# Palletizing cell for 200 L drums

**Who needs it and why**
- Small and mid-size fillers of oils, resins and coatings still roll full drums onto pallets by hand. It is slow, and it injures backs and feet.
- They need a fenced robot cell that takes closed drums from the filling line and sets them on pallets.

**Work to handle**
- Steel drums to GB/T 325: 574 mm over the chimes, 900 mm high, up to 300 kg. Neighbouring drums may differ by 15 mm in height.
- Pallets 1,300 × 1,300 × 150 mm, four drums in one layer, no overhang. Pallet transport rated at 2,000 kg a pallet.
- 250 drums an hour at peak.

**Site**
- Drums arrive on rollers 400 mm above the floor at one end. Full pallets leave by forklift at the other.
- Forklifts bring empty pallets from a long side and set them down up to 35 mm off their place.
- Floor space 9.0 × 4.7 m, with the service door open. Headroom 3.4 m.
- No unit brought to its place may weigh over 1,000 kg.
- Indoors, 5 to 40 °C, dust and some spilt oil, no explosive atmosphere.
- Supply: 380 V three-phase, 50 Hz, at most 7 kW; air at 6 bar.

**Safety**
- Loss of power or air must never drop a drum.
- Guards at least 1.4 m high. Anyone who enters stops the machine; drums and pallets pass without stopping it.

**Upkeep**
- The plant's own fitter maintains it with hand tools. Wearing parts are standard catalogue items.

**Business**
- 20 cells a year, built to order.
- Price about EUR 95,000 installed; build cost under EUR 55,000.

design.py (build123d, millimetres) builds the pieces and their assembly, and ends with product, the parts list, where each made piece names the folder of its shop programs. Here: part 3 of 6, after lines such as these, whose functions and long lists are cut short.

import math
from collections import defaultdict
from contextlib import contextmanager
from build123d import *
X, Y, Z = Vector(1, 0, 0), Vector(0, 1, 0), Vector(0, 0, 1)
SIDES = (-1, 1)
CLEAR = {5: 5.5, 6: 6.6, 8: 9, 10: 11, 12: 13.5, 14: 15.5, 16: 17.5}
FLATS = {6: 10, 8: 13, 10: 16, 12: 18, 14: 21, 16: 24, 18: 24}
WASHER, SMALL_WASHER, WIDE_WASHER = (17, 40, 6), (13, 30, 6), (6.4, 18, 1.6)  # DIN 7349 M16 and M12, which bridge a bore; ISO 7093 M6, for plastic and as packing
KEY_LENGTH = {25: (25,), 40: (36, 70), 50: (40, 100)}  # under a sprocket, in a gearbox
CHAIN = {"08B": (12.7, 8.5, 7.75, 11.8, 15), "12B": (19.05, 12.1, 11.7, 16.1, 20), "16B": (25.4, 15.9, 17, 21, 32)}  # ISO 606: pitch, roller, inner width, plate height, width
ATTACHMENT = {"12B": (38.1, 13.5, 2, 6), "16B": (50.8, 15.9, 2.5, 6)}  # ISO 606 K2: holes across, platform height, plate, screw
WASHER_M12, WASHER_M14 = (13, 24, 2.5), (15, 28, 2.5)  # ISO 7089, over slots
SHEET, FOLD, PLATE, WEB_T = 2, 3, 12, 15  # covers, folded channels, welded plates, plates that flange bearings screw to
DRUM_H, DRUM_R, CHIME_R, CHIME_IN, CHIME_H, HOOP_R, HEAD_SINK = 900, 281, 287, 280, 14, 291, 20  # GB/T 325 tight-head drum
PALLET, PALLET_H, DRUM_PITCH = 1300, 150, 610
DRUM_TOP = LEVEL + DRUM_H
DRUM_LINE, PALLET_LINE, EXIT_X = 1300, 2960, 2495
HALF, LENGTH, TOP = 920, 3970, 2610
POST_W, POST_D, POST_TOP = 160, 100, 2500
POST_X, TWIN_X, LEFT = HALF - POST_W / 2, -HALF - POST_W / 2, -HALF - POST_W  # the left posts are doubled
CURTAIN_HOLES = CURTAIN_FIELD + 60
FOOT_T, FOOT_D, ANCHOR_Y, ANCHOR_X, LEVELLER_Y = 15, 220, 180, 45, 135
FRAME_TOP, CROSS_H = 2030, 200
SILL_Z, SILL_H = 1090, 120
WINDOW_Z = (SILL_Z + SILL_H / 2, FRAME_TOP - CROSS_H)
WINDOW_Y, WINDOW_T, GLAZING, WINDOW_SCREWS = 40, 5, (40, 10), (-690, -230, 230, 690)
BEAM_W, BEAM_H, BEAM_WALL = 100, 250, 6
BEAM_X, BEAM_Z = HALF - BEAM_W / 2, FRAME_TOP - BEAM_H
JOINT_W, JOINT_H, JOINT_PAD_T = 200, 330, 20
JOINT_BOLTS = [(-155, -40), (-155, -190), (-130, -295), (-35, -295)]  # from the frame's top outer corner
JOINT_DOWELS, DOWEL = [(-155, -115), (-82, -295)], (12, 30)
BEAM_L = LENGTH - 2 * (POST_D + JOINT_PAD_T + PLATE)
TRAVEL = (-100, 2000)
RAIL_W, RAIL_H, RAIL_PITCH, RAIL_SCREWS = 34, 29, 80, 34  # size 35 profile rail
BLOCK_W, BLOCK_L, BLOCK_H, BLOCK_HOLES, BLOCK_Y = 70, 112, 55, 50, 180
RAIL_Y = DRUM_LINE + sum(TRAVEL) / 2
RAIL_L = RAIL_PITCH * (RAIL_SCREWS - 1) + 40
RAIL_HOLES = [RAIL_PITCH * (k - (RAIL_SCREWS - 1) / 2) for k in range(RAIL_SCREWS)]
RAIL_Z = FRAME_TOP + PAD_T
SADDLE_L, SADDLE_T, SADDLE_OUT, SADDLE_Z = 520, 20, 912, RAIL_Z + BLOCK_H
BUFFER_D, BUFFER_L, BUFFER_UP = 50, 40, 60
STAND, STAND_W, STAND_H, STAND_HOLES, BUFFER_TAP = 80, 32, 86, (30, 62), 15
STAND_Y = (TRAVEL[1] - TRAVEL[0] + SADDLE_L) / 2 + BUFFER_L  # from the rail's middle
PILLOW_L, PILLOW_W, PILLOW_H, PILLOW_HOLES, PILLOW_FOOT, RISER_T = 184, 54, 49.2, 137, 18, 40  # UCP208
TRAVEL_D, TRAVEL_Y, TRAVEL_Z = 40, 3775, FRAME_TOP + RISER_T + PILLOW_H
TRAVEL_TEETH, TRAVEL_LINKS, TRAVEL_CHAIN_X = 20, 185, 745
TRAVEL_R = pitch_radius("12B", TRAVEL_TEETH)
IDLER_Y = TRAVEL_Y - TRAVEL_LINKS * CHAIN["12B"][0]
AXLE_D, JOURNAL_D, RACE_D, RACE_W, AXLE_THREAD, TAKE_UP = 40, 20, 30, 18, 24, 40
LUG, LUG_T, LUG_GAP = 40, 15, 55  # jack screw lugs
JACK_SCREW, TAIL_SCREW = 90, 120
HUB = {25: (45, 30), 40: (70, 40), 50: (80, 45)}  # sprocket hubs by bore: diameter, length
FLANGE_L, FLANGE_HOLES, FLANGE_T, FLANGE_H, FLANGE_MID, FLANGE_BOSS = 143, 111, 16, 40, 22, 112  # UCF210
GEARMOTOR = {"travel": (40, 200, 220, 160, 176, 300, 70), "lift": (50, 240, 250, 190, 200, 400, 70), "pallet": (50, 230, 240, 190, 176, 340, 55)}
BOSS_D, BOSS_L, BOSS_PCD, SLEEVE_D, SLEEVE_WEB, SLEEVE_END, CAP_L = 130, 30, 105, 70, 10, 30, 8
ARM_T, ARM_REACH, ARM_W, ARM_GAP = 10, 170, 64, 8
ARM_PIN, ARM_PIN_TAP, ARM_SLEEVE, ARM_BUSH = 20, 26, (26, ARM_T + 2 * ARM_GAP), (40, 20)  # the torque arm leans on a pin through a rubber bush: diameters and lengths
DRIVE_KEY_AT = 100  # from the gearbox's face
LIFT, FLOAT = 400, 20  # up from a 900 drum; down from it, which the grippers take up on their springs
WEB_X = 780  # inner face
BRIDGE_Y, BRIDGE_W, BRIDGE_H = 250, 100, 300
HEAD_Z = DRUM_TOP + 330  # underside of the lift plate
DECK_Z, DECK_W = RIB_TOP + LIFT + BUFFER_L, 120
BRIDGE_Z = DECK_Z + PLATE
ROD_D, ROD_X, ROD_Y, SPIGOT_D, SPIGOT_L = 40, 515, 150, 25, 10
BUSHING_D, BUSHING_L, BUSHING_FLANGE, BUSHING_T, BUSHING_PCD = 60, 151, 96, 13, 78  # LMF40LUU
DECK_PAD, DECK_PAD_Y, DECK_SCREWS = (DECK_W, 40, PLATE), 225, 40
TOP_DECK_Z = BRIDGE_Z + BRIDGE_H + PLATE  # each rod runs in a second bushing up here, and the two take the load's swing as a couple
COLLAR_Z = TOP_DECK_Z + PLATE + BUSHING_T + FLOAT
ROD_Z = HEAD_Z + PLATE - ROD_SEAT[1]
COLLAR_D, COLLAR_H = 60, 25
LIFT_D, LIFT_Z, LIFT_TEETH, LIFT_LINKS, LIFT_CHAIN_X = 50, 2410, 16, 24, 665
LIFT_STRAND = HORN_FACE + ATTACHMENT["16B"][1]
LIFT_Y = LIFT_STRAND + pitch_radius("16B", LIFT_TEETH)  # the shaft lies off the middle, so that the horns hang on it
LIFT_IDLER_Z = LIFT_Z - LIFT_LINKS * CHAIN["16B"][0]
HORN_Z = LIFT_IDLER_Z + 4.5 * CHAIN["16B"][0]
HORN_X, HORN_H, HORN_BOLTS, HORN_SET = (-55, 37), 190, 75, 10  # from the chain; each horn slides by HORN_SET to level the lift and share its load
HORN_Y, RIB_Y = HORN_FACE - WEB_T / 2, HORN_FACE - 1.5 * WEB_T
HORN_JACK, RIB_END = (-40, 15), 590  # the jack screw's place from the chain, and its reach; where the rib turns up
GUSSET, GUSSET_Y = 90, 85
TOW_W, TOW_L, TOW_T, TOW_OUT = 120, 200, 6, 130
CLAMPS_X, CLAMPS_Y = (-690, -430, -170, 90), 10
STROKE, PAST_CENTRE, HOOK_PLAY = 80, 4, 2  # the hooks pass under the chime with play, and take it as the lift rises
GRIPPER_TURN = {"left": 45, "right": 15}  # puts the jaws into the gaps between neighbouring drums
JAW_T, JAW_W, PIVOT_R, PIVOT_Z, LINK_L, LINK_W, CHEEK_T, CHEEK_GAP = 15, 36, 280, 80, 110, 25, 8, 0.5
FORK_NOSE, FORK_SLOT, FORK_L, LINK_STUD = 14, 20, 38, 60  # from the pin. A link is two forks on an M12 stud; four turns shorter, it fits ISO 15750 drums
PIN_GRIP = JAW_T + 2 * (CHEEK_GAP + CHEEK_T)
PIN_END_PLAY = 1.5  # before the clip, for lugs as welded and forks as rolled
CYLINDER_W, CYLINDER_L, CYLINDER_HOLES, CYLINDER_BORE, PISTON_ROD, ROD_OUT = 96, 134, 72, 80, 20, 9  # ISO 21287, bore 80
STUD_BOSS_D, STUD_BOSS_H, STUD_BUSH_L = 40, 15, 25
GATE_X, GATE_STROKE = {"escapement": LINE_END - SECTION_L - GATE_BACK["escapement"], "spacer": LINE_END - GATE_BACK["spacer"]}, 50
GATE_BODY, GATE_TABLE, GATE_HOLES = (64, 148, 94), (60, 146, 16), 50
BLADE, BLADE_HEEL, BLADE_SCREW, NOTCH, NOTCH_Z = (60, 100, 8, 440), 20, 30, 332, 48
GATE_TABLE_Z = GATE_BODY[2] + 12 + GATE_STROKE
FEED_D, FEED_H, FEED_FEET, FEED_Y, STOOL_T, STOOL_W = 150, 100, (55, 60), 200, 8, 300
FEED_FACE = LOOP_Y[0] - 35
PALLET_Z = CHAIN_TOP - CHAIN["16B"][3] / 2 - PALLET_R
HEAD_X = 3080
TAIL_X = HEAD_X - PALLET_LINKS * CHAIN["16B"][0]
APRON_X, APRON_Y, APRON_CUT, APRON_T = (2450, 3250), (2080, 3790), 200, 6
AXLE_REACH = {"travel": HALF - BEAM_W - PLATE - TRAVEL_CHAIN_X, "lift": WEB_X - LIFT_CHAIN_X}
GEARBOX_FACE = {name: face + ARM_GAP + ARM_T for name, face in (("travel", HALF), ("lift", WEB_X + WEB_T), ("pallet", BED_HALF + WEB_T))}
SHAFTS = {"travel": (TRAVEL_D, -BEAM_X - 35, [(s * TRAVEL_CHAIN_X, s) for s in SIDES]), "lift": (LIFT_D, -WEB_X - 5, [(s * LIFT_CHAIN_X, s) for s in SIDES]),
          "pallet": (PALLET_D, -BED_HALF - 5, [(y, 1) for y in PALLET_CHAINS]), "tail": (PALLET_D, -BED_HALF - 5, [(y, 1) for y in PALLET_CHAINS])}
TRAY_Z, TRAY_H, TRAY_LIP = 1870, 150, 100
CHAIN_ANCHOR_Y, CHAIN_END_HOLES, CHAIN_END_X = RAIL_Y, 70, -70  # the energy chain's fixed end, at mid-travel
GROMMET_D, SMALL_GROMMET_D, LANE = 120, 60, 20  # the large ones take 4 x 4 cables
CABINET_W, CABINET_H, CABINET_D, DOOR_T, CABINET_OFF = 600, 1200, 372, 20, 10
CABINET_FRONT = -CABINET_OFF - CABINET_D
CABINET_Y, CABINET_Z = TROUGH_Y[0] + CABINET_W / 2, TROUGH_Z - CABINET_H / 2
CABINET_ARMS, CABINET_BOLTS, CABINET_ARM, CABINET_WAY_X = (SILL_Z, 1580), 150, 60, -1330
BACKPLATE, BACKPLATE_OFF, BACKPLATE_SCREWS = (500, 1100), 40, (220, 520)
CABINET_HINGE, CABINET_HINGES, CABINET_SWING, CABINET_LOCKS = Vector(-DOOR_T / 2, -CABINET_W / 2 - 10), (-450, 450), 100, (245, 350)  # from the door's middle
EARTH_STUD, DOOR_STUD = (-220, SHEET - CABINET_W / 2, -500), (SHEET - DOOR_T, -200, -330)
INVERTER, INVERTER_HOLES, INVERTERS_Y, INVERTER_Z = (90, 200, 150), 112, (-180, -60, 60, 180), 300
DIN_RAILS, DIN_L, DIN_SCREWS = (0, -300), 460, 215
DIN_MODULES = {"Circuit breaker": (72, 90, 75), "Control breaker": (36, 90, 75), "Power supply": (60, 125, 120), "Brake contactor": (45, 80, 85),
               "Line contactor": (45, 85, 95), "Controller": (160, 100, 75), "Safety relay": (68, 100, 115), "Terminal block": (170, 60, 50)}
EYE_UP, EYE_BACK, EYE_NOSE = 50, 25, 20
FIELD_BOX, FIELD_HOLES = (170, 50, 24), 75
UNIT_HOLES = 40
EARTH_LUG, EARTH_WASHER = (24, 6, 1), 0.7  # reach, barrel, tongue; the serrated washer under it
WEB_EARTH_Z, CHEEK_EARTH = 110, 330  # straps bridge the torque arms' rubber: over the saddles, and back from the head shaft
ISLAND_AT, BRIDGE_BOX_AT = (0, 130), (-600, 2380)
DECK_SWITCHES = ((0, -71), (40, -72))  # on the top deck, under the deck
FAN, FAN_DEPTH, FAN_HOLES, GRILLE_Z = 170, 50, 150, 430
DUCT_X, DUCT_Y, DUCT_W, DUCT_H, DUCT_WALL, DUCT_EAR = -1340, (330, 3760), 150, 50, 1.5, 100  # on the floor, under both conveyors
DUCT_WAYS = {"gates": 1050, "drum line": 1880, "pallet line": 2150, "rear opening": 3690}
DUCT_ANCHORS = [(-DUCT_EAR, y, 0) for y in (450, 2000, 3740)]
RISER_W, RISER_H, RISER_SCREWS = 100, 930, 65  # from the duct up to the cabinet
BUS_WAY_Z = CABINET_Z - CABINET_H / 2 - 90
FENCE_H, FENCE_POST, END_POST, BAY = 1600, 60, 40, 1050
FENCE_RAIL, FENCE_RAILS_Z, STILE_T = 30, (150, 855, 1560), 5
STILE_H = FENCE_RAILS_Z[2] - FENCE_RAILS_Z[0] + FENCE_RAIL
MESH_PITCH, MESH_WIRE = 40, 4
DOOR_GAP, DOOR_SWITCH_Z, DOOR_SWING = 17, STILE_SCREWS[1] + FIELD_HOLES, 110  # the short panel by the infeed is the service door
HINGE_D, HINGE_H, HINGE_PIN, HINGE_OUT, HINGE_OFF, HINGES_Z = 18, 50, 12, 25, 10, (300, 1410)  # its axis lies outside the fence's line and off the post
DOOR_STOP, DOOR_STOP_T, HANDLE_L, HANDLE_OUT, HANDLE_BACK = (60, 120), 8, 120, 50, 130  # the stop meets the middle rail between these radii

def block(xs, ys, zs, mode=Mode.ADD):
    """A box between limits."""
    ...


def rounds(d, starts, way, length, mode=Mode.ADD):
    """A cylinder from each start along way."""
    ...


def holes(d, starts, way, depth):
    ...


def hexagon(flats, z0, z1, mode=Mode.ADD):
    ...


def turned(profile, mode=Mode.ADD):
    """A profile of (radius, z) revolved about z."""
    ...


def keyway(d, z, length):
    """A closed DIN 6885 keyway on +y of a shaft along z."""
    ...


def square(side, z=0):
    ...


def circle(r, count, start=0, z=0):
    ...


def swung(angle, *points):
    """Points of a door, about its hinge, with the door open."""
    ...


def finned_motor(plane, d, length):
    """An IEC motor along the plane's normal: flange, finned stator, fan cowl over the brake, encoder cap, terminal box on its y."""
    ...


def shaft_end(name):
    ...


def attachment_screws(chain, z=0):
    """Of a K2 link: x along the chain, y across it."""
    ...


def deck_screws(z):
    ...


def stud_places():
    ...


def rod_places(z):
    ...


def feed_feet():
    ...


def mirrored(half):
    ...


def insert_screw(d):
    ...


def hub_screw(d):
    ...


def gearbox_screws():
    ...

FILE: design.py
def make_shaft_cap():
    """Its ribbed skirt is drawn as pressed in"""
    r = SLEEVE_D / 2 + 0.05
    with BuildPart() as part:
        turned([(0, 0), (r - 2, 0), (r - 2, 1 - CAP_L), (r, 1 - CAP_L), (r, 0), (r + 5, 0), (r + 5, 2), (0, 2)])
    return part.part


def make_feed_gearmotor():
    """In line, on feet. Origin on its axis at the drum line's middle; the shaft comes out toward +y."""
    with BuildPart() as part:
        rounds(FEED_D - 20, [(0, FEED_FACE, 0)], -Y, 180)
        block((-38, 38), (FEED_Y - 75, FEED_Y + 75), (-FEED_H, 0))
        block((-FEED_FEET[0] - 12, FEED_FEET[0] + 12), (FEED_Y - 75, FEED_Y + 75), (-FEED_H, 12 - FEED_H))
        finned_motor(Plane((0, FEED_FACE - 180, 0), x_dir=X, z_dir=-Y), FEED_D - 8, 300)
        holes(CLEAR[8], [(x, y, -FEED_H) for x, y, _ in feed_feet()], Z, 12)
        holes(30.1, [(0, FEED_FACE, 0)], -Y, 60)
    return part.part


def make_feed_shaft():
    """Along z, from the sprocket's plane."""
    with BuildPart() as part:
        rounds(30, [(0, 0, -8)], -Z, 86)
        rounds(25, [(0, 0, -8)], Z, 38)
        keyway(25, HUB[25][1] / 2 - 5, KEY_LENGTH[25][0])
    return part.part


def make_grip_cylinder():
    with BuildPart() as part:
        with BuildSketch():
            RectangleRounded(CYLINDER_W, CYLINDER_W, 8)
            with GridLocations(CYLINDER_W, 30, 2, 2):
                Rectangle(8, 6, mode=Mode.SUBTRACT)  # slots of the reed switches
        extrude(amount=CYLINDER_L)
        rounds(14, [(0, CYLINDER_W / 2, z) for z in (15, CYLINDER_L - 15)], Y, 14)  # push-in fittings
        holes(CYLINDER_BORE, [(0, 0, 20)], Z, STROKE + 15)
        holes(PISTON_ROD + 0.1, [(0, 0, 20)], Z, CYLINDER_L)
        holes(10, square(CYLINDER_HOLES), Z, 19)
    return part.part


def make_grip_piston():
    with BuildPart() as part:
        rounds(CYLINDER_BORE - 0.1, [(0, 0, 20)], Z, 15)
        rounds(PISTON_ROD, [(0, 0, 20)], Z, CYLINDER_L + ROD_OUT - 20)
        holes(12, [(0, 0, CYLINDER_L + ROD_OUT)], -Z, 20)
    return part.part


def make_gate_cylinder():
    with BuildPart() as part:
        Box(*GATE_BODY, align=(Align.CENTER, Align.CENTER, Align.MIN))
        rounds(14, [(-GATE_BODY[0] / 2, 0, z) for z in (20, 70)], -X, 14)  # push-in fittings
        holes(50, [(0, 0, 12)], Z, GATE_STROKE + 15)
        holes(20.1, [(0, y, 22) for y in (-55, 0, 55)], Z, GATE_BODY[2])
        holes(10, [(0, s * GATE_HOLES, 0) for s in SIDES], Z, 18)
    return part.part


def make_gate_table():
    """Piston, two guide rods and their plate, run out."""
    with BuildPart() as part:
        with Locations((0, 0, GATE_TABLE_Z)):
            Box(*GATE_TABLE, align=(Align.CENTER, Align.CENTER, Align.MIN))
        rounds(20, [(0, y, GATE_TABLE_Z) for y in (-55, 0, 55)], -Z, GATE_TABLE_Z - GATE_STROKE - 24)
        rounds(49.9, [(0, 0, 12 + GATE_STROKE)], Z, 15)
        holes(8, [(BLADE_SCREW - BLADE_HEEL, s * GATE_HOLES, GATE_TABLE_Z + GATE_TABLE[2]) for s in SIDES], -Z, 14)
    return part.part


# ================================================================ bought: controls
def make_sensor():
    """M18 barrel with its jam nut on z = 0 and an M12 plug; it looks along -z."""
    with BuildPart() as part:
        rounds(18, [(0, 0, -EYE_NOSE)], Z, 50)
        hexagon(FLATS[18], 0, 4)
        rounds(14, [(0, 0, 30)], Z, 20)
    return part.part


def make_field_box():
    """Ten M12 sockets in two rows."""
    with BuildPart() as part:
        Box(FIELD_BOX[0], FIELD_BOX[1], 8, align=(Align.CENTER, Align.CENTER, Align.MIN))
        Box(FIELD_BOX[0] - 40, *FIELD_BOX[1:], align=(Align.CENTER, Align.CENTER, Align.MIN))
        rounds(14, [(x, s * 12, FIELD_BOX[2]) for x in (-50, -25, 0, 25, 50) for s in SIDES], Z, 16)
        holes(CLEAR[6], [(s * FIELD_HOLES, 0, 0) for s in SIDES], Z, 8)
    return part.part


def unit_screws():
    return [(0, s * UNIT_HOLES, 0) for s in SIDES]


def make_valve_island():
    """Two solenoid valves on a manifold, with push-in fittings on top: two for the through supply, two for each cylinder."""
    with BuildPart() as part:
        block((-35, 35), (-55, 55), (0, 30))
        for s in SIDES:
            block((s * 4, s * 30), (-55, 55), (30, 65))
        rounds(14, [(s * 17, y, 65) for s in SIDES for y in (-35, 0, 35)], Z, 14)
        holes(6, unit_screws(), Z, 14)
    return part.part


def make_air_service_unit():
    """Lockable dump valve, filter, regulator with gauge and pressure switch; y is up, the G1/2 inlet on -x."""
    with BuildPart() as part:
        block((-90, 90), (-20, 20), (0, 8))
        block((-62, 62), (15, 85), (0, 70))
        rounds(50, [(0, 15, 40)], -Y, 110)
        rounds(36, [(x, 85, 35) for x in (-42, 0, 42)], Y, 40)
        rounds(45, [(0, 50, 70)], Z, 20)
        rounds(26, [(-77, 50, 35)], X, 154)
        holes(CLEAR[6], [(s * FIELD_HOLES, 0, 0) for s in SIDES], Z, 8)
    return part.part


def make_braking_resistor():
    with BuildPart() as part:
        block((-40, 40), (-130, 130), (0, 60))
        with Locations((0, 0, 60)), GridLocations(16, 0, 4, 1):
            Box(8, 260, 24, mode=Mode.SUBTRACT)
        holes(6, unit_screws(), Z, 14)
    return part.part

def make_dump_valve():
    """Two monitored valves in series that vent the cell when they lose their 24 V; y is up, the inlet on -x, the silencer below."""
    with BuildPart() as part:
        block((-90, 90), (-20, 20), (0, 8))
        block((-50, 50), (10, 85), (0, 70))
        for s in SIDES:
            block((s * 6, s * 40), (85, 130), (15, 55))
        rounds(40, [(0, 10, 40)], -Y, 80)
        rounds(26, [(-62, 50, 35)], X, 124)
        holes(CLEAR[6], [(s * FIELD_HOLES, 0, 0) for s in SIDES], Z, 8)
    return part.part


def make_main_switch():
    """Lockable rotary handle on its box; the IEC 60309 inlet opens toward -y."""
    with BuildPart() as part:
        block((-90, 90), (-20, 20), (0, 8))
        block((-60, 60), (-60, 100), (0, 80))
        rounds(64, [(0, 40, 80)], Z, 6)
        block((-7, 7), (10, 70), (86, 104))
        rounds(62, [(20, -60, 42)], -Y, 55)
        holes(56, [(20, -115, 42)], Y, 45)
        holes(CLEAR[6], [(s * FIELD_HOLES, 0, 0) for s in SIDES], Z, 8)
    return part.part


def make_cabinet_fan():
    """It blows along +z; blades left out"""
    with BuildPart() as part:
        with BuildSketch():
            RectangleRounded(FAN, FAN, 8)
            Circle(FAN / 2 - 10, mode=Mode.SUBTRACT)
            Circle(30)
            Rectangle(FAN, 6)
            Rectangle(6, FAN)
        extrude(amount=FAN_DEPTH)
        holes(6, square(FAN_HOLES), Z, 14)
    return part.part


def cabinet_bosses():
    return [(-BACKPLATE_OFF, a * BACKPLATE_SCREWS[0], b * BACKPLATE_SCREWS[1]) for a in SIDES for b in SIDES]


def make_cabinet():
    """Origin on the arms, at its middle; open toward -x. Each hinge has a pin, and a finger that stops the door."""
    w, h, axis = CABINET_W / 2, CABINET_H / 2, CABINET_HINGE + X * CABINET_FRONT
    near, far = swung(CABINET_SWING, (-DOOR_T / 2, 12), (-DOOR_T / 2, 40))
    bolts = [(0, s * CABINET_BOLTS, z - CABINET_Z) for s in SIDES for z in CABINET_ARMS]
    with BuildPart() as part:
        block((CABINET_FRONT, -CABINET_OFF), (-w, w), (-h, h))
        block((CABINET_FRONT + 10, -CABINET_OFF - SHEET), (SHEET - w, w - SHEET), (SHEET - h, h - SHEET), Mode.SUBTRACT)
        block((CABINET_FRONT, CABINET_FRONT + 10), (30 - w, w - 30), (30 - h, h - 30), Mode.SUBTRACT)
        rounds(30, bolts, -X, CABINET_OFF)
        rounds(20, cabinet_bosses(), X, BACKPLATE_OFF - CABINET_OFF)
        rounds(8, [EARTH_STUD], Y, 15)
        holes(CLEAR[8], bolts, -X, CABINET_OFF + SHEET)
        holes(6, cabinet_bosses(), X, 14)
        for hinge in (axis + Z * z for z in CABINET_HINGES):
            with BuildSketch(Plane(hinge)):
                Polygon((12, 10), (12, near.Y), near, far, (far.X, -24), (30, -24), (30, 10), align=None)
            extrude(amount=20, both=True)
            block((hinge.X - 6, hinge.X + 20), (hinge.Y - 20, hinge.Y + 6), (hinge.Z - 20, hinge.Z))
            rounds(8, [hinge], Z, 20)
        holes(GROMMET_D, [(CABINET_WAY_X - LEFT, 0, -h)], Z, CABINET_H)
    return part.part


def make_cabinet_door():
    """With lift-off hinges, two quarter-turn locks, air grilles and an earth stud. The locks' tongues, filter mats and gasket are left out"""
    w, h = CABINET_W / 2, CABINET_H / 2 - 2
    with BuildPart() as part:
        block((-DOOR_T, 0), (-w, w), (-h, h))
        block((SHEET - DOOR_T, 0), (30 - w, w - 30), (30 - h, h - 30), Mode.SUBTRACT)
        for z in [s * GRILLE_Z + 20 * (k - 2.5) for s in SIDES for k in range(6)]:
            block((-DOOR_T, 0), (-70, 70), (z - 3, z + 3), Mode.SUBTRACT)
        rounds(8, [DOOR_STUD], X, 15)
        holes(CLEAR[6], [(0, y, z - GRILLE_Z) for y, z, _ in square(FAN_HOLES)], -X, DOOR_T)
        locks = [(-DOOR_T - 5, CABINET_LOCKS[0], s * CABINET_LOCKS[1]) for s in SIDES]
        rounds(28, locks, X, DOOR_T + 5)
        holes(13, locks, X, 5)
        for hinge in (CABINET_HINGE + Z * z for z in CABINET_HINGES):
            rounds(16, [hinge], Z, 30)
            block((hinge.X - 5, hinge.X + 5), (hinge.Y, -w), (hinge.Z, hinge.Z + 30))
            holes(8.2, [hinge], Z, 22)
    return part.part


def grommet_profile(d, bore):
    """For a 2 mm wall from z = 0."""
    r = d / 2
    return [(bore, -3), (r + 1, -3), (r + 1, 0), (r, 0), (r, SHEET), (r + 8, SHEET), (r + 8, SHEET + 3), (bore, SHEET + 3)]


def make_small_grommet():
    with BuildPart() as part:
        turned(grommet_profile(SMALL_GROMMET_D, SMALL_GROMMET_D / 2 - 4))
    return part.part


def lane(k):
    return LANE * (k // 4 - 1.5), LANE * (k % 4 - 1.5)


def make_grommet():
    """Sixteen membranes seal and grip the cables. All are drawn pierced to the largest size"""
    with BuildPart() as part:
        turned(grommet_profile(GROMMET_D, 0))
        holes(15, [(*lane(k), -3) for k in range(16)], Z, SHEET + 6)
    return part.part


def make_inverter():
    w, h, d = INVERTER
    with BuildPart() as part:
        block((-w / 2, w / 2), (-h / 2 - 22, h / 2 + 22), (0, 4))
        block((-w / 2, w / 2), (-h / 2, h / 2), (0, d))
        with Locations((0, 0, 25)), GridLocations(16, 0, 5, 1):
            Box(8, h, 40, mode=Mode.SUBTRACT)  # heat sink
        block((-30, 30), (20, 85), (d, d + 6))  # keypad
        holes(CLEAR[6], [(0, s * INVERTER_HOLES, 0) for s in SIDES], Z, 4)
    return part.part


def make_din_rail():
    """EN 60715 TH35-7.5."""
    half = [(13.5, 0), (13.5, 6.5), (17.5, 6.5), (17.5, 7.5), (12.5, 7.5), (12.5, 1)]
    with BuildPart() as part:
        with BuildSketch(Plane.YZ):
            Polygon(*mirrored(half), align=None)
        extrude(amount=DIN_L / 2, both=True)
        holes(CLEAR[6], [(s * DIN_SCREWS, 0, 0) for s in SIDES], Z, 1)
    return part.part


def make_din_module(name):
    """A housing with terminal steps; its foot clips over a TH35 rail."""
    w, h, d = DIN_MODULES[name]
    with BuildPart() as part:
        block((-w / 2, w / 2), (-h / 2, h / 2), (4, 0.7 * d))
        block((-w / 2, w / 2), (-h / 2 + 15, h / 2 - 15), (4, d))
        block((-w, w), (-17.5, 17.5), (6.5, 7.5), Mode.SUBTRACT)
        block((-w, w), (-15, 15), (0, 7.5), Mode.SUBTRACT)
    return part.part


def make_touch_panel():
    with BuildPart() as part:
        block((-115, 115), (-60, 120), (0, 8))
        block((-115, 115), (15, 120), (0, 60))
        block((-60, 60), (-60, 120), (0, 60))
        block((-100, 100), (25, 110), (58, 60), Mode.SUBTRACT)
        holes(CLEAR[6], [(s * FIELD_HOLES, 0, 0) for s in SIDES], Z, 8)
    return part.part


def make_stop_button():
    with BuildPart() as part:
        block((-90, 90), (-20, 20), (0, 8))
        block((-40, 40), (-40, 90), (0, 60))
        rounds(24, [(0, 60, 60)], Z, 8)  # reset
        turned([(0, 60), (14, 60), (14, 75), (20, 75), (20, 85), (12, 92), (0, 92)])
        holes(CLEAR[6], [(s * FIELD_HOLES, 0, 0) for s in SIDES], Z, 8)
    return part.part


def make_light_curtain():
    """Along y, with a lug at each end."""
    half = CURTAIN_HOLES / 2
    with BuildPart() as part:
        block((-15, 15), (-half - 15, half + 15), (0, 8))
        block((-15, 15), (20 - half, half - 20), (0, 30))
        holes(CLEAR[6], [(0, s * half, 0) for s in SIDES], Z, 8)
    return part.part


def make_door_switch():
    """On the post's inner face. Its nose, on +y, stops the door, holds it by a magnet and senses its stile."""
    with BuildPart() as part:
        block((-90, 90), (-15, 15), (0, 8))
        block((-45, 45), (-15, 75), (0, 30))
        block((-45, 45), (42, 60), ((FENCE_RAIL - FENCE_POST) / 2, 0))
        holes(CLEAR[6], [(s * FIELD_HOLES, 0, 0) for s in SIDES], Z, 8)
    return part.part


def make_hinge_pin():
    """The lower half; its tail meets the post on -y."""
    with BuildPart() as part:
        rounds(HINGE_D, [(0, 0, 0)], -Z, HINGE_H)
        block((1, HINGE_D / 2), (-HINGE_OFF, 0), (-HINGE_H, 0))
        rounds(HINGE_PIN, [(0, 0, 0)], Z, 35)
    return part.part


def make_hinge_socket():
    """The upper half; its tail meets the stile's edge on +x."""
    with BuildPart() as part:
        rounds(HINGE_D, [(0, 0, 0)], Z, HINGE_H)
        block((0, HINGE_OUT - FENCE_RAIL / 2), (0, DOOR_GAP + STILE_T - HINGE_OFF), (0, HINGE_H))
        holes(HINGE_PIN + 0.1, [(0, 0, 0)], Z, 36)
    return part.part


def make_door_handle():
    """A bow along x that stands on z = 0."""
    half = HANDLE_L / 2
    with BuildPart() as part:
        with BuildLine(Plane.XZ):
            FilletPolyline((-half, 0), (-half, HANDLE_OUT), (half, HANDLE_OUT), (half, 0), radius=18)
        with BuildSketch(Plane((-half, 0, 0))):
            Circle(6)
        sweep()
    return part.part


def riser_screws(z):
    return [(0, s * RISER_SCREWS, z) for s in SIDES]


def make_floor_duct():
    """Trunking with a lid that bears a man, cut open where leads leave. Lid and edge guards are drawn as one with it"""
    w, riser = DUCT_W / 2, Vector(CABINET_WAY_X - DUCT_X, CABINET_Y, DUCT_H)
    with BuildPart() as part:
        block((-w, w), DUCT_Y, (0, DUCT_H))
        block((DUCT_WALL - w, w - DUCT_WALL), DUCT_Y, (DUCT_WALL, DUCT_H - DUCT_WALL), Mode.SUBTRACT)
        for y in DUCT_WAYS.values():
            block((-w, w), (y - 40, y + 40), (3, DUCT_H - 3), Mode.SUBTRACT)
        with Locations(riser):
            Box(RISER_W - 2 * DUCT_WALL, RISER_W - 2 * DUCT_WALL, 2 * DUCT_WALL, mode=Mode.SUBTRACT)
        nuts = [riser + Vector(p) for p in riser_screws(0)]
        rounds(12, nuts, -Z, 6)
        holes(6, nuts, -Z, 6)
        for _, y, _ in DUCT_ANCHORS:
            block((-DUCT_EAR - 20, -w), (y - 20, y + 20), (0, APRON_T))
        holes(CLEAR[10], DUCT_ANCHORS, Z, APRON_T)
    return part.part


def make_riser_duct():
    """Trunking on its flange; one lead leaves it toward +x. The lid is drawn as one with it"""
    with BuildPart() as part:
        Box(RISER_W, 2 * RISER_SCREWS + 24, FOLD, align=(Align.CENTER, Align.CENTER, Align.MIN))
        Box(RISER_W, RISER_W, RISER_H, align=(Align.CENTER, Align.CENTER, Align.MIN))
        Box(RISER_W - 2 * DUCT_WALL, RISER_W - 2 * DUCT_WALL, RISER_H, align=(Align.CENTER, Align.CENTER, Align.MIN), mode=Mode.SUBTRACT)
        holes(32, [(0, lane(15)[1], BUS_WAY_Z - DUCT_H)], X, RISER_W)
        holes(CLEAR[6], riser_screws(0), Z, FOLD)
    return part.part


def make_cable_clamp():
    """Two holes along x beside its screw."""
    with BuildPart() as part:
        block((-15, 15), (-48, 12), (0, 26))
        holes(12, [(-15, y, 14) for y in (-36, -18)], X, 30)
        holes(CLEAR[6], [(0, 0, 0)], Z, 26)
    return part.part


def make_earth_lug(d):
    """A crimped ring terminal; its barrel points along +x."""
    reach, barrel, t = EARTH_LUG
    with BuildPart() as part:
        rounds(2 * d, [(0, 0, 0)], Z, t)
        block((0, reach / 2 + 2), (-barrel / 2, barrel / 2), (0, t))
        rounds(barrel, [(reach / 2, 0, barrel / 2 + t / 2)], X, reach / 2)
        holes(d + 0.4, [(0, 0, 0)], Z, t)
    return part.part


def make_chain_end():
    """End link of the energy chain, with its strain relief; open along y."""
    with BuildPart() as part:
        block((-43, 43), (-45, 45), (0, 4))
        block((-28, 28), (-45, 45), (0, 52))
        block((-24, 24), (-45, 45), (4, 49), Mode.SUBTRACT)
        holes(CLEAR[6], square(CHAIN_END_HOLES), Z, 4)
    return part.part


# ================================================================ bought: fence stock, and the work
def make_post_cap(size):
    """Its ribs, which are 1 mm over the tube's bore, are drawn as pressed in"""
    with BuildPart() as part:
        with BuildSketch():
            RectangleRounded(size, size, 6)
        extrude(amount=3)
        with BuildSketch():
            RectangleRounded(size - 6, size - 6, 3)
            RectangleRounded(size - 11, size - 11, 2, mode=Mode.SUBTRACT)
        extrude(amount=-14)
    return part.part


def make_mesh(span, height=STILE_H):
    """Welded wire mesh, cut from the sheet. Round wires drawn square"""
    across, up = int((span - 8) // MESH_PITCH), int((height - 20) // MESH_PITCH)
    with BuildPart() as upright, GridLocations(MESH_PITCH, 0, across + 1, 1):
        Box(MESH_WIRE, up * MESH_PITCH + MESH_WIRE, MESH_WIRE, align=(Align.CENTER, Align.CENTER, Align.MIN))
    with BuildPart() as level, Locations((0, 0, MESH_WIRE)), GridLocations(0, MESH_PITCH, 1, up + 1):
        Box(across * MESH_PITCH + MESH_WIRE, MESH_WIRE, MESH_WIRE, align=(Align.CENTER, Align.CENTER, Align.MIN))
    return Compound([*upright.solids(), *level.solids()])


def make_drum():
    """Tight-head steel drum with two rolling hoops and two bungs. What fills it is counted as payload only"""
    side = [(CHIME_IN, HEAD_SINK), (CHIME_IN, 0), (CHIME_R, 0), (CHIME_R, CHIME_H), (DRUM_R, CHIME_H), (DRUM_R, DRUM_H / 3 - 18), (HOOP_R, DRUM_H / 3 - 4), (HOOP_R, DRUM_H / 3 + 4), (DRUM_R, DRUM_H / 3 + 18)]
    with BuildPart() as part:
        turned([(0, HEAD_SINK), *side, *[(r, DRUM_H - z) for r, z in side[::-1]], (0, DRUM_H - HEAD_SINK)])
        holes(2 * DRUM_R - 3, [(0, 0, HEAD_SINK + 1.5)], Z, DRUM_H - 2 * HEAD_SINK - 3)
        rounds(70, [(200, 0, DRUM_H - HEAD_SINK)], Z, 10)
        rounds(40, [(-200, 0, DRUM_H - HEAD_SINK)], Z, 10)
    return part.part


def make_pallet():
    """Four-way plastic pallet."""
    with BuildPart() as part:
        with BuildSketch():
            RectangleRounded(PALLET, PALLET, 25)
        extrude(amount=PALLET_H)
        with Locations((0, 0, PALLET_H / 2 - 5)):
            with GridLocations(0, 560, 1, 2):
                Box(PALLET, 300, 85, mode=Mode.SUBTRACT)
            with GridLocations(560, 0, 2, 1):
                Box(300, PALLET, 85, mode=Mode.SUBTRACT)
    return part.part


# ================================================================ putting it together
class Plan:
    """Notes each copy's place, body, joins and step, in the order of assembly. Screws in drives, bridge, lift and grippers get medium threadlocker."""

    def __init__(self):
        self.places, self.bodies, self.joins, self.mounted = defaultdict(list), defaultdict(list, frame=[]), [], []
        self.order = self.steps = []
        self.body = "frame"

    def note(self, piece, place, body=None):
        self.places[piece].append(place)
        name = f"{piece}-{len(self.places[piece])}"
        self.bodies[body or self.body].append(name)
        return name

    def step(self, names, way, travel=400, then=(), **words):
        """then: further moves outward, where the first doesn't lead into the open."""
        moves = [[round(v, 5) for v in move] for move in (way * travel, *then)]
        self.steps.append({"put": names, **({"path": moves} if then else {"from": [round(v, 5) for v in way], "travel": travel}), **words})

    def put(self, piece, place, way=Z, travel=400, body=None, mounted=False, **joins):
        """One copy, which comes from way; joins as weld=[copies]."""
        name = self.note(piece, place, body)
        self.step([name], way, travel)
        self.joins += [[name, other, kind] for kind, others in joins.items() for other in others]
        self.mounted += [name] * mounted
        return name

    def unit(self, fixed, moving, place, body, way, travel=400):
        """The two parts of a bought unit."""
        names = [self.note(fixed, place), self.note(moving, place, body)]
        self.step(names, way, travel)
        return names

    def fasten(self, piece, place, points, way=Z, body=None, travel=60, then=()):
        """Screws or nuts at points of place, their heads toward way, both in its own axes."""
        places = [place * at(p, way) for p in points]
        names = [self.note(piece, p, body) for p in places]
        self.step(names, along(place, way), travel, then)
        return names

    def wind(self, piece, place):
        name = self.note(piece, place)
        self.steps.append({"put": [name], "in_place": "threaded"})
        return name

    @contextmanager
    def group(self, name, way=Z, travel=400, body=None, then=()):
        """What is built aside and then put as one."""
        outer, before = self.steps, self.body
        self.steps, self.body = [], body or before
        yield
        outer.append({"group": name, "steps": self.steps})
        self.steps, self.body = outer, before
        self.step(["@" + name], way, travel, then)


def at(origin, z=Z, x=None, y=None):
    """A place by its origin, its z, and its x or y."""
    return Location(Plane(Vector(origin), x_dir=y.cross(z) if y is not None else x, z_dir=z))


def along(place, way):
    return (place * Pos(way)).position - place.position


def point(place, *p):
    return list((place * Pos(*p)).position)


HERE, TURNED, FLIPPED = Location(), Rot(0, 0, 180), Rot(0, 180, 0)
BRIDGE = Pos(0, DRUM_LINE, 0)
LIFT_SHAFT = at((0, DRUM_LINE + LIFT_Y, LIFT_Z), -X, y=Z)
TRAVEL_SHAFT = at((0, TRAVEL_Y, TRAVEL_Z), X, y=-Z)
HEAD_SHAFT = at((HEAD_X, PALLET_LINE, PALLET_Z), -Y, y=-Z)
TAIL_SHAFT = at((TAIL_X, PALLET_LINE, PALLET_Z), -Y, y=-Z)
M6, M6_MID, M6_LONG = "Button screw M6x12", "Button screw M6x16", "Button screw M6x20"
plan, joints, couples, loops, stops, springs, drives = Plan(), [], [], [], [], [], []


def hand(s):
    """Turns a right-hand piece into the left-hand place."""
    return HERE if s > 0 else TURNED


def joint(name, kind, on, moves, place, axis, **words):
    joints.append({"name": name, "type": kind, "on": on, "moves": moves, "at": point(place, 0, 0, 0), "axis": list(along(place, axis)), **words})


def rivet_nuts(hosts, place, points, way=Z):
    """Each is set in the nearest copy of the pieces in hosts."""
    copies = {f"{piece}-{n}": copy.position for piece in hosts for n, copy in enumerate(plan.places[piece], 1)}
    for name, p in zip(plan.fasten("Rivet nut", place, points, way, travel=15), points):
        plan.joins.append([name, min(copies, key=lambda copy: (copies[copy] - (place * Pos(*p)).position).length), "crimp"])


def end_frame(name, y, s):
    """Welded; s is the way into the machine."""
    posts = []
    with plan.group(name, Y * -s):
        for x in (POST_X, -POST_X):
            if posts:
                cross = plan.put("Cross beam", Pos(0, y + s * POST_D / 2, FRAME_TOP - CROSS_H / 2) * hand(s), -X, weld=posts)
                sill = plan.put("Window rail", Pos(0, y + s * POST_D / 2, SILL_Z), -X, weld=posts)
            posts.append(plan.put("Post", Pos(x, y + s * POST_D / 2, FOOT_T) * hand(s), -X, weld=[cross, sill] if posts else []))
        for beam, z, k in ((sill, WINDOW_Z[0], 1), (cross, WINDOW_Z[1], -1)):
            plan.put("Glazing bar", Pos(0, y + s * (WINDOW_Y + WINDOW_T + GLAZING[1] / 2), z + k * GLAZING[0] / 2), Y * -s, weld=[beam])
        twin = plan.put("Post", Pos(TWIN_X, y + s * POST_D / 2, FOOT_T) * hand(s), -X, weld=posts[1:])
        for x, post in zip((POST_X, -POST_X, TWIN_X), [*posts, twin]):
            plan.put("Post foot", Pos(x, y, 0) * hand(s), -Z, weld=[post], mounted=True)
        pads = [plan.put("Joint pad", Pos(k * HALF, y + s * (POST_D + JOINT_PAD_T / 2), FRAME_TOP) * hand(k), Y * s, weld=[post, cross]) for k, post in zip((1, -1), posts)]
        for z in CABINET_ARMS * (s > 0):
            plan.put("Cabinet arm", Pos(LEFT + CABINET_ARM / 2, POST_D, z), Y, weld=[twin])
    return pads[::-1]


def jack(place, host, piece="Jack lug", way=X):
    """A lug welded at place; returns where its screw goes. The screw pushes along -z."""
    plan.put(piece, place, along(place, way), 50, weld=[host])
    return place


def jack_screw(place, reach, length=JACK_SCREW):
    """The screw's tip bears at reach under the lug; a nut locks it."""
    screw = f"Hex bolt M12x{length}"
    with plan.group(f"jack screw {length} {len(plan.places[screw]) + 1}", along(place, Z), reach + LUG_T + 5):
        plan.fasten(screw, place, [(0, 0, length - reach)])
        plan.put("Nut M12", place * Pos(0, 0, LUG_T), -along(place, Z), length)


def torque_seat(name, shaft_place):
    """On the plate that a gearmotor leans on."""
    return shaft_place * Pos(ARM_REACH, 0, GEARBOX_FACE[name] - ARM_T - ARM_GAP)


def torque_pin(name, shaft_place, host):
    seat = torque_seat(name, shaft_place)
    plan.put("Torque pin", seat, along(seat, Z), 30, weld=[host])


def build_frame():
    front = end_frame("front frame", 0, 1)
    jacks = []
    for s, piece in zip(SIDES, ("Left beam", "Right beam")):
        with plan.group(piece.lower(), Y):
            beam = plan.put(piece, Pos(s * BEAM_X, LENGTH / 2, BEAM_Z))
            for k in SIDES:
                plan.put("Beam end plate", Pos(s * HALF, LENGTH / 2 + k * (BEAM_L + PLATE) / 2, FRAME_TOP) * hand(s), Y * k, weld=[beam])
            plan.put("Datum pad" if s > 0 else "Rail pad", Pos(s * BEAM_X, RAIL_Y, FRAME_TOP), weld=[beam])
            plan.put("Bearing riser", Pos(s * BEAM_X, TRAVEL_Y, FRAME_TOP), weld=[beam])
            face = HALF - BEAM_W - PLATE
            bracket = plan.put("Idler bracket", Pos(s * (face + PLATE / 2), IDLER_Y, TRAVEL_Z), X * -s, weld=[beam])
            jacks.append(jack(at((s * (face - LUG / 2), IDLER_Y + LUG_GAP, TRAVEL_Z), Y, X * -s), bracket))
            if s > 0:
                lug = plan.put("Torque lug", Pos(HALF - PLATE / 2, TRAVEL_Y - ARM_REACH, TRAVEL_Z), weld=[beam])
                torque_pin("travel", TRAVEL_SHAFT, lug)
        bolt_joint(s, 0, 1, front[s > 0])
    rear = end_frame("rear frame", LENGTH, -1)
    for s in SIDES:
        bolt_joint(s, LENGTH, -1, rear[s > 0])
    for foot in plan.places["Post foot"]:
        plan.fasten("Hex bolt M12x30", foot, [(0, LEVELLER_Y, 30)])
    anchor("Anchor M16", [(x + k * ANCHOR_X, y, 0) for x in (POST_X, -POST_X, TWIN_X) for y in (ANCHOR_Y, LENGTH - ANCHOR_Y) for k in SIDES])
    return jacks


def bolt_joint(s, y, k, pad):
    face = y + k * (POST_D + JOINT_PAD_T + PLATE)
    for x, z in JOINT_DOWELS:
        plan.put("Dowel", at((s * (HALF + x), face, FRAME_TOP + z), Y * -k), Y * k, 60, press=[pad])
    plan.fasten("Hex bolt M16x30", HERE, [(s * (HALF + x), face, FRAME_TOP + z) for x, z in JOINT_BOLTS], Y * k, travel=35, then=[X * (-150 * s)])


def anchor(piece, points, place=HERE, **path):
    plan.mounted += plan.fasten(piece, place, points, **path)


def build_rails():
    buffers = {}
    for s in SIDES:
        rail = Pos(s * BEAM_X, RAIL_Y, RAIL_Z)
        plan.put("Rail", rail)
        plan.fasten("Cap screw M8x30", rail, [(0, y, RAIL_H - 12) for y in RAIL_HOLES])
        for k in (1, -1):
            y = DRUM_LINE + k * BLOCK_Y
            plan.put("Guide block", Pos(s * BEAM_X, y, RAIL_Z), -Y, y - RAIL_Y + RAIL_L / 2 + BLOCK_L, body="bridge")
        for k in SIDES:
            stand = rail * hand(k) * Pos(0, STAND_Y, 0)
            plan.put("Buffer stand", stand)
            plan.fasten("Cap screw M12x100", stand, [(0, y, STAND_H) for y in STAND_HOLES], travel=110)
            buffers[k] = plan.fasten("Buffer", stand, [(0, 0, BUFFER_UP)], -Y)[0]
    return buffers


def fit_sprocket(piece, key, d, place, travel):
    """On its key, from the side that its teeth face or from its hub's."""
    plan.put(key, place * Pos(0, 0, HUB[d][1] / 2 - 5), along(place, Y), 30)
    name = plan.put(piece, place, *travel)
    plan.fasten("Set screw M8x10", place, [(d / 2 + 10, 0, hub_screw(d))], X)
    return name


def build_shaft(name, piece, sprocket, place, body, bearing, housing, inward):
    """A shaft with its sprockets and two bearing units, built aside. Returns the sprockets and the bearings' places."""
    d, start, seats = SHAFTS[name]
    before, plan.body = plan.body, body
    plan.put(piece, place)
    wheels = {}
    for z, s in sorted(seats, key=lambda seat: abs(seat[0])):
        k = -1 if z < 0 else 1
        wheels[z] = fit_sprocket(sprocket, f"Key {d} short", d, place * Pos(0, 0, z) * (HERE if s > 0 else FLIPPED), (along(place, Z) * k, shaft_end(name) - abs(z) + 60))
    plan.body = before
    units = [place * Pos(0, 0, s * bearing) * (FLIPPED if (s > 0) == inward else HERE) for s in SIDES]
    for s, unit in zip(SIDES, units):
        plan.unit(housing, f"Inner ring {d}", unit, body, along(place, Z) * s, shaft_end(name) - bearing + 60)
        plan.fasten("Set screw M8x10", unit, [(d / 2 + 10, 0, insert_screw(d))], X, body)
    return [wheels[z] for z, _ in seats], units


def fit_gearmotor(name, shaft_place, body):
    """It slides on the shaft's key, and its torque arm's rubber bush on the pin."""
    title, d = name.capitalize(), GEARMOTOR[name][0]
    place, seat = shaft_place * Pos(0, 0, GEARBOX_FACE[name]), torque_seat(name, shaft_place)
    plan.put(f"Key {d} long", place * Pos(0, 0, DRIVE_KEY_AT), along(place, Y), 30, body=body)
    with plan.group(f"{name} drive", along(place, Z), 300):
        pair = plan.unit(f"{title} gearmotor", f"{title} hollow shaft", place, body, Z)
        with plan.group(f"{name} torque arm", -along(place, Z), 50):
            arm = plan.put("Torque arm", place)
            bush = [plan.note("Torque bush", seat * Pos(0, 0, (ARM_SLEEVE[1] - ARM_BUSH[1]) / 2)), plan.note("Bush sleeve", seat)]
            plan.step(bush, along(place, Z), 40)
            plan.joins.append([bush[0], arm, "press"])
        plan.fasten("Countersunk screw M8x20", place * Pos(0, 0, -ARM_T), gearbox_screws(), -Z)
    plan.fasten("Small washer", seat, [(0, 0, ARM_SLEEVE[1])], travel=5, then=[along(seat, Y) * 150])
    plan.fasten("Hex bolt M12x25", seat, [(0, 0, ARM_SLEEVE[1] + SMALL_WASHER[2])], travel=26, then=[along(seat, Y) * 150])
    end = place * Pos(0, 0, BOSS_L + GEARMOTOR[name][3])
    plan.fasten("Cap screw M16x30", end, [(0, 0, SLEEVE_WEB - SLEEVE_END)], body=body)
    plan.put("Shaft cap", end * Pos(0, 0, CAP_L), along(place, Z), 30, press=pair[:1])
    return pair


def fit_idler(name, piece, place, t, body):
    """An idler on its axle, clamped in a slot through a plate t thick."""
    reach = AXLE_REACH[name]
    with plan.group(body, along(place, Z), 60):
        plan.put(f"{name.capitalize()} axle", place)
        wheel = [plan.note("Idler race", place * Pos(0, 0, reach - RACE_W / 2)), plan.note(piece, place * Pos(0, 0, reach), body)]
        plan.step(wheel, along(place, Z), 60)
        plan.fasten("Lock nut M16", place, [(0, 0, reach + RACE_W / 2)])
    plan.fasten("Thick washer", place, [(0, 0, -t)], -Z, travel=20)
    plan.fasten("Hex bolt M16x40", place, [(0, 0, -t - WASHER[2])], -Z, travel=45)
    return wheel[1]


def fit_sensor(piece, place, screw=M6):
    plan.put("Sensor bracket", place, along(place, Z), 20)
    plan.fasten(screw, place, [(0, 0, FOLD)], travel=20)
    plan.fasten(piece, place, [(EYE_BACK, 0, EYE_UP)], -X, travel=30)


def fit_flanged(piece, place, hosts=(), screws=((-FIELD_HOLES, 0), (FIELD_HOLES, 0))):
    """A device with two holes in an 8 mm foot; hosts, if their wall needs rivet nuts."""
    if hosts:
        rivet_nuts(hosts, place, [(x, y, 0) for x, y in screws])
    name = plan.put(piece, place, along(place, Z), 100)
    plan.fasten("Cap screw M6x20" if hosts else "Cap screw M6x16", place, [(x, y, 8) for x, y in screws])
    return name


def fit_earth(place, d=6, screw=M6_MID):
    """A screw of its own, on bare metal."""
    plan.fasten(f"Lock washer M{d}", place, [(0, 0, 0)], travel=20)
    plan.put(f"Earth lug M{d}", place * Pos(0, 0, EARTH_WASHER), along(place, Z), 20)
    plan.fasten(screw, place, [(0, 0, EARTH_WASHER + EARTH_LUG[2])], travel=20)


def attach(piece, chain, screw, place, body):
    """A K2 link, screwed to what the chain pulls; the chain runs along the x of place."""
    _, height, t, _ = ATTACHMENT[chain]
    plates = [plan.put(piece, place * hand(s), along(place, X), 800, body) for s in SIDES]
    plan.fasten(screw, place, attachment_screws(chain, height - t), -Z, body, 15, [along(place, X) * 800])
    return plates[0]


ISLAND = BRIDGE * Pos(*ISLAND_AT, HEAD_Z + PLATE)
BRIDGE_BOX = at((BRIDGE_BOX_AT[0], DRUM_LINE - BRIDGE_Y - BRIDGE_W / 2, BRIDGE_BOX_AT[1]), -Y, X)
BRIDGE_EARTH = at((-WEB_X - WEB_T, DRUM_LINE, SADDLE_Z + WEB_EARTH_Z), -X, -Y)
LIFT_SWITCHES = [at((DECK_SWITCHES[k][0] - ROD_X, DRUM_LINE + DECK_SWITCHES[k][1], z), Z * s, Y * -s) for k, z, s in ((0, TOP_DECK_Z + PLATE, 1), (1, DECK_Z, -1))]
CLAMP_SEATS = [Pos(x, DRUM_LINE - BRIDGE_Y + CLAMPS_Y, BRIDGE_Z + BRIDGE_H) for x in CLAMPS_X]
CHAIN_ENDS = [Pos(CHAIN_END_X - HALF, CHAIN_ANCHOR_Y, TRAY_Z + FOLD), at((CHAIN_END_X - HALF, DRUM_LINE, SADDLE_Z + SADDLE_T), -Z, X)]
CHAIN_ARM_Z = TRAVEL_Z + TRAVEL_R + ATTACHMENT["12B"][1]


def fit_bushing(place):
    """Tightened last, with its rod in it."""
    name = plan.put("Ball bushing", place, along(place, Z), 200)
    plan.fasten("Cap screw M8x16", place, circle(BUSHING_PCD / 2, 4, 45, BUSHING_T - 8))
    return name


def fit_horn(s, lug):
    """Its jack screw sets this end of the lift; two bolts then clamp it to the rib."""
    plan.put("Lift horn", BRIDGE * Pos(s * LIFT_CHAIN_X, HORN_Y, HORN_Z) * hand(s), Y, 60)
    jack_screw(lug, HORN_JACK[1])
    for piece, z in (("Washer M12", 0), ("Hex bolt M12x30", WASHER_M12[2])):
        plan.fasten(piece, BRIDGE, [(s * LIFT_CHAIN_X, RIB_Y - WEB_T / 2 - z, HORN_Z + k * HORN_BOLTS) for k in SIDES], -Y)

def build_bridge():
    """On the bench: the welded bridge, its lift shaft, and the lift frame on its rods."""
    jacks, saddles = [], []
    with plan.group("bridge", Z, 900, "bridge"):
        beams = [plan.put("Bridge beam", BRIDGE * Pos(0, -BRIDGE_Y, BRIDGE_Z))]
        webs = [plan.put("Bridge web", BRIDGE * Pos(s * (WEB_X + WEB_T / 2), 0, SADDLE_Z), X * s, weld=beams) for s in SIDES]
        beams.append(plan.put("Bridge beam", BRIDGE * Pos(0, BRIDGE_Y, BRIDGE_Z) * TURNED, Y, weld=webs))
        for s, web in zip(SIDES, webs):
            side = BRIDGE * hand(s)
            plan.put("Deck", BRIDGE * Pos(s * ROD_X, 0, DECK_Z), -Z, weld=beams)
            for k, beam in zip(SIDES, beams):
                plan.put("Deck pad", BRIDGE * Pos(s * ROD_X, k * DECK_PAD_Y, BRIDGE_Z + BRIDGE_H), weld=[beam])
            saddles.append(plan.put("Saddle", side * Pos(BEAM_X, 0, SADDLE_Z), X * s, weld=[web]))
            for k in SIDES:
                plan.put("Gusset", side * Pos(WEB_X + WEB_T, k * GUSSET_Y, SADDLE_Z + SADDLE_T), X * s, weld=[web, saddles[-1]])
            plan.put("Chain arm", side * Pos(TRAVEL_CHAIN_X, 0, CHAIN_ARM_Z), X * -s, 100, weld=[web])
            jacks.append(jack(at((s * (WEB_X - LUG / 2), DRUM_LINE + LIFT_Y, LIFT_IDLER_Z + LUG_GAP), Z, X * -s), web))
        plan.put("Tow arm", BRIDGE * Pos(-HALF - TOW_OUT, 0, SADDLE_Z + SADDLE_T), -X, weld=saddles[:1])
        torque_pin("lift", LIFT_SHAFT, webs[0])
        rods = [BRIDGE * Pos(p) for p in rod_places(0)]
        for rod in rods:
            fit_bushing(rod * Pos(0, 0, DECK_Z) * FLIPPED)
        with plan.group("lift shaft", Z, 300):
            wheels, units = build_shaft("lift", "Lift shaft", "Lift sprocket", LIFT_SHAFT, "lift shaft", WEB_X - FLANGE_MID, "Flange bearing", True)
        for unit in units:
            plan.fasten("Hex bolt M14x30", unit, square(FLANGE_HOLES, FLANGE_T - FLANGE_MID), travel=55)
        wheels = wheels[::-1]
        for s in SIDES:
            deck = BRIDGE * Pos(s * ROD_X, 0, TOP_DECK_Z)
            plan.put("Top deck", deck)
            plan.fasten("Cap screw M8x20", deck, deck_screws(PLATE))
        bushings = [fit_bushing(rod * Pos(0, 0, TOP_DECK_Z + PLATE)) for rod in rods]
        idlers = [fit_idler("lift", "Lift idler", at((s * WEB_X, DRUM_LINE + LIFT_Y, LIFT_IDLER_Z), X * -s, y=Z), WEB_T, f"lift idler {n}") for n, s in enumerate(SIDES, 1)]
        for place in jacks:
            jack_screw(place, LUG_GAP - AXLE_D / 2 + 0.5)
        buffers = plan.fasten("Buffer", BRIDGE, [(s * ROD_X, RIB_Y, DECK_Z) for s in SIDES], -Z)
        for place in LIFT_SWITCHES:
            fit_sensor("Limit switch", place)
        with plan.group("lift frame", -Z, 1100, "lift"):
            plate = plan.put("Lift plate", BRIDGE * Pos(0, 0, HEAD_Z))
            bosses = [plan.put("Stud boss", BRIDGE * Pos(p) * Pos(0, 0, HEAD_Z + PLATE), weld=[plate]) for p in stud_places()]
            rib = plan.put("Lift rib", BRIDGE * Pos(0, RIB_Y, HEAD_Z + PLATE), weld=[plate])
            lugs = [jack(BRIDGE * Pos(s * (LIFT_CHAIN_X + HORN_JACK[0]), HORN_Y, HORN_Z + HORN_H / 2 + HORN_JACK[1]), rib, way=Z) for s in SIDES]
            for s, lug in zip(SIDES, lugs):
                fit_horn(s, lug)
            for p, boss in zip(stud_places(), bosses):
                plan.put("Stud bush", BRIDGE * Pos(p) * Pos(0, 0, HEAD_Z + (PLATE + STUD_BOSS_H - STUD_BUSH_L) / 2), Z, 40, press=[plate, boss])
            plan.put("Valve island", ISLAND)
            plan.fasten(M6_LONG, ISLAND * Pos(0, 0, -PLATE), unit_screws(), -Z)
            for rod in rods:
                plan.put("Guide rod", rod * Pos(0, 0, ROD_Z))
                plan.put("Thick washer", rod * Pos(0, 0, HEAD_Z - WASHER[2]), -Z, 40)
                plan.fasten("Cap screw M16x30", rod, [(0, 0, HEAD_Z - WASHER[2])], -Z)
        for rod in rods:
            collar = plan.put("Stop collar", rod * Pos(0, 0, COLLAR_Z), body="lift")
            plan.fasten("Cap screw M16x40", rod, [(0, 0, COLLAR_Z + COLLAR_H)], body="lift")
        chains = [plan.wind("Lift chain", at((s * LIFT_CHAIN_X, DRUM_LINE + LIFT_Y, LIFT_Z), X, -Z)) for s in SIDES]
        links = [attach("Lift attachment", "16B", "Cap screw M6x12", at((s * LIFT_CHAIN_X, DRUM_LINE + LIFT_STRAND, HORN_Z + k * CHAIN["16B"][0]), -Y, -Z), "lift") for s in SIDES for k in (1, -1)]
        fit_flanged("Field box", BRIDGE_BOX, ["Bridge beam"])
        fit_earth(BRIDGE_EARTH)
        rivet_nuts(["Bridge beam"], HERE, [seat.position for seat in CLAMP_SEATS])
        for seat in CLAMP_SEATS:
            plan.put("Cable clamp", seat)
            plan.fasten("Cap screw M6x40", seat, [(0, 0, 26)])
        plan.put("Energy chain end", CHAIN_ENDS[1], -Z, 80)
        plan.fasten(M6, CHAIN_ENDS[1] * Pos(0, 0, 4), square(CHAIN_END_HOLES))
    plan.fasten("Cap screw M8x30", BRIDGE, [(a * BEAM_X + x, b * BLOCK_Y + y, SADDLE_Z + SADDLE_T) for a in SIDES for b in SIDES for x, y, _ in square(BLOCK_HOLES)], body="bridge")
    plan.body = "bridge"
    motor = fit_gearmotor("lift", LIFT_SHAFT, "lift shaft")
    plan.body = "frame"

    joint("lift", "slide", "bridge", "lift", BRIDGE * Pos(ROD_X, ROD_Y, DECK_Z), Z, range=[-FLOAT, LIFT], after={f"{side} float": FLOAT for side in GRIPPER_TURN})
    joint("lift shaft", "hinge", "bridge", "lift shaft", LIFT_SHAFT, Z)
    couples.append({"follows": "lift shaft", "drive": "lift", "ratio": 360 / (LIFT_TEETH * CHAIN["16B"][0]), "between": [wheels[0], links[0]], "belt": chains[0]})
    for n, s in enumerate(SIDES):
        joint(f"lift idler {n + 1}", "hinge", "bridge", f"lift idler {n + 1}", Pos(s * LIFT_CHAIN_X, DRUM_LINE + LIFT_Y, LIFT_IDLER_Z), -X)
        couples.append({"follows": f"lift idler {n + 1}", "drive": "lift shaft", "between": [idlers[n], wheels[n]], "belt": chains[n]})
    stops.extend([{"joint": "lift", "at": -FLOAT, "between": [collar, bushings[-1]]}, {"joint": "lift", "at": LIFT, "between": [rib, buffers[0]]}])
    drives.append({"joint": "lift", "by": motor, "rated": 9300, "peak": 14000, "speed": 215, "brake": True})
    return saddles


def build_travel(jacks, saddles, buffers):
    with plan.group("travel shaft"):
        wheels, units = build_shaft("travel", "Travel shaft", "Travel sprocket", TRAVEL_SHAFT, "travel shaft", BEAM_X, "Pillow block", True)
    for unit in units:
        for piece, z in (("Washer M14", 0), ("Hex bolt M14x45", WASHER_M14[2])):
            plan.fasten(piece, unit, [(s * PILLOW_HOLES / 2, PILLOW_H - PILLOW_FOOT - z, 0) for s in SIDES], -Y)
    joint("travel", "slide", "frame", "bridge", Pos(BEAM_X, DRUM_LINE, RAIL_Z + RAIL_H / 2), Y, range=list(TRAVEL), after={"lift": LIFT})
    joint("travel shaft", "hinge", "frame", "travel shaft", TRAVEL_SHAFT, Z)
    for n, s in enumerate(SIDES):
        body = f"travel idler {n + 1}"
        idler = fit_idler("travel", "Travel idler", at((s * (HALF - BEAM_W - PLATE), IDLER_Y, TRAVEL_Z), X * -s, y=Z), PLATE, body)
        jack_screw(jacks[n], LUG_GAP - AXLE_D / 2 + 0.5)
        chain = plan.wind("Travel chain", at((s * TRAVEL_CHAIN_X, TRAVEL_Y, TRAVEL_Z), X, -Y))
        link = attach("Travel attachment", "12B", M6, at((s * TRAVEL_CHAIN_X, DRUM_LINE, TRAVEL_Z + TRAVEL_R), Z, Y), "bridge")
        joint(body, "hinge", "frame", body, Pos(s * TRAVEL_CHAIN_X, IDLER_Y, TRAVEL_Z), X)
        couples.append({"follows": body, "drive": "travel shaft", "between": [idler, wheels[n]], "belt": chain})
    couples.append({"follows": "travel shaft", "drive": "travel", "ratio": -360 / (TRAVEL_TEETH * CHAIN["12B"][0]), "between": [wheels[1], link], "belt": chain})
    stops.extend({"joint": "travel", "at": end, "between": [saddles[1], buffers[k]]} for end, k in zip(TRAVEL, SIDES))


GRIPPERS = {side: Pos(s * DRUM_PITCH / 2, DRUM_LINE, DRUM_TOP) * Rot(0, 0, turn) for s, (side, turn) in zip(SIDES, GRIPPER_TURN.items())}


def fit_pin(place, body):
    """Through a stack that is centred on place, along its y."""
    pin = place * at((0, -PIN_GRIP / 2, 0), Y, X)
    plan.put("Pivot pin", pin, along(place, -Y), 50, body)
    plan.put("Clip", pin * Pos(0, 0, PIN_GRIP + PIN_END_PLAY + 0.05) * Rot(0, 0, 90), along(place, Z), 30, body)


def press_bush(place, host, body):
    plan.put("Pivot bush", place * at((0, -JAW_T / 2, 0), Y, X), along(place, Y), 30, body, press=[host])


def build_link(place, body):
    """Two forks, locked on their stud; place is at the jaw's pin."""
    out, forks = along(place, X), {1: place, -1: place * Pos(-LINK_L, 0, 0) * FLIPPED}
    with plan.group(body, Z, 60, body):
        plan.fasten(f"Set screw M12x{LINK_STUD}", place, [((LINK_STUD - LINK_L) / 2, 0, 0)], X)
        for s, fork in forks.items():
            plan.put("Nut M12", fork * at((-FORK_L, 0, 0), -X), out * s, 40)
            plan.put("Link", fork, out * s, 40)
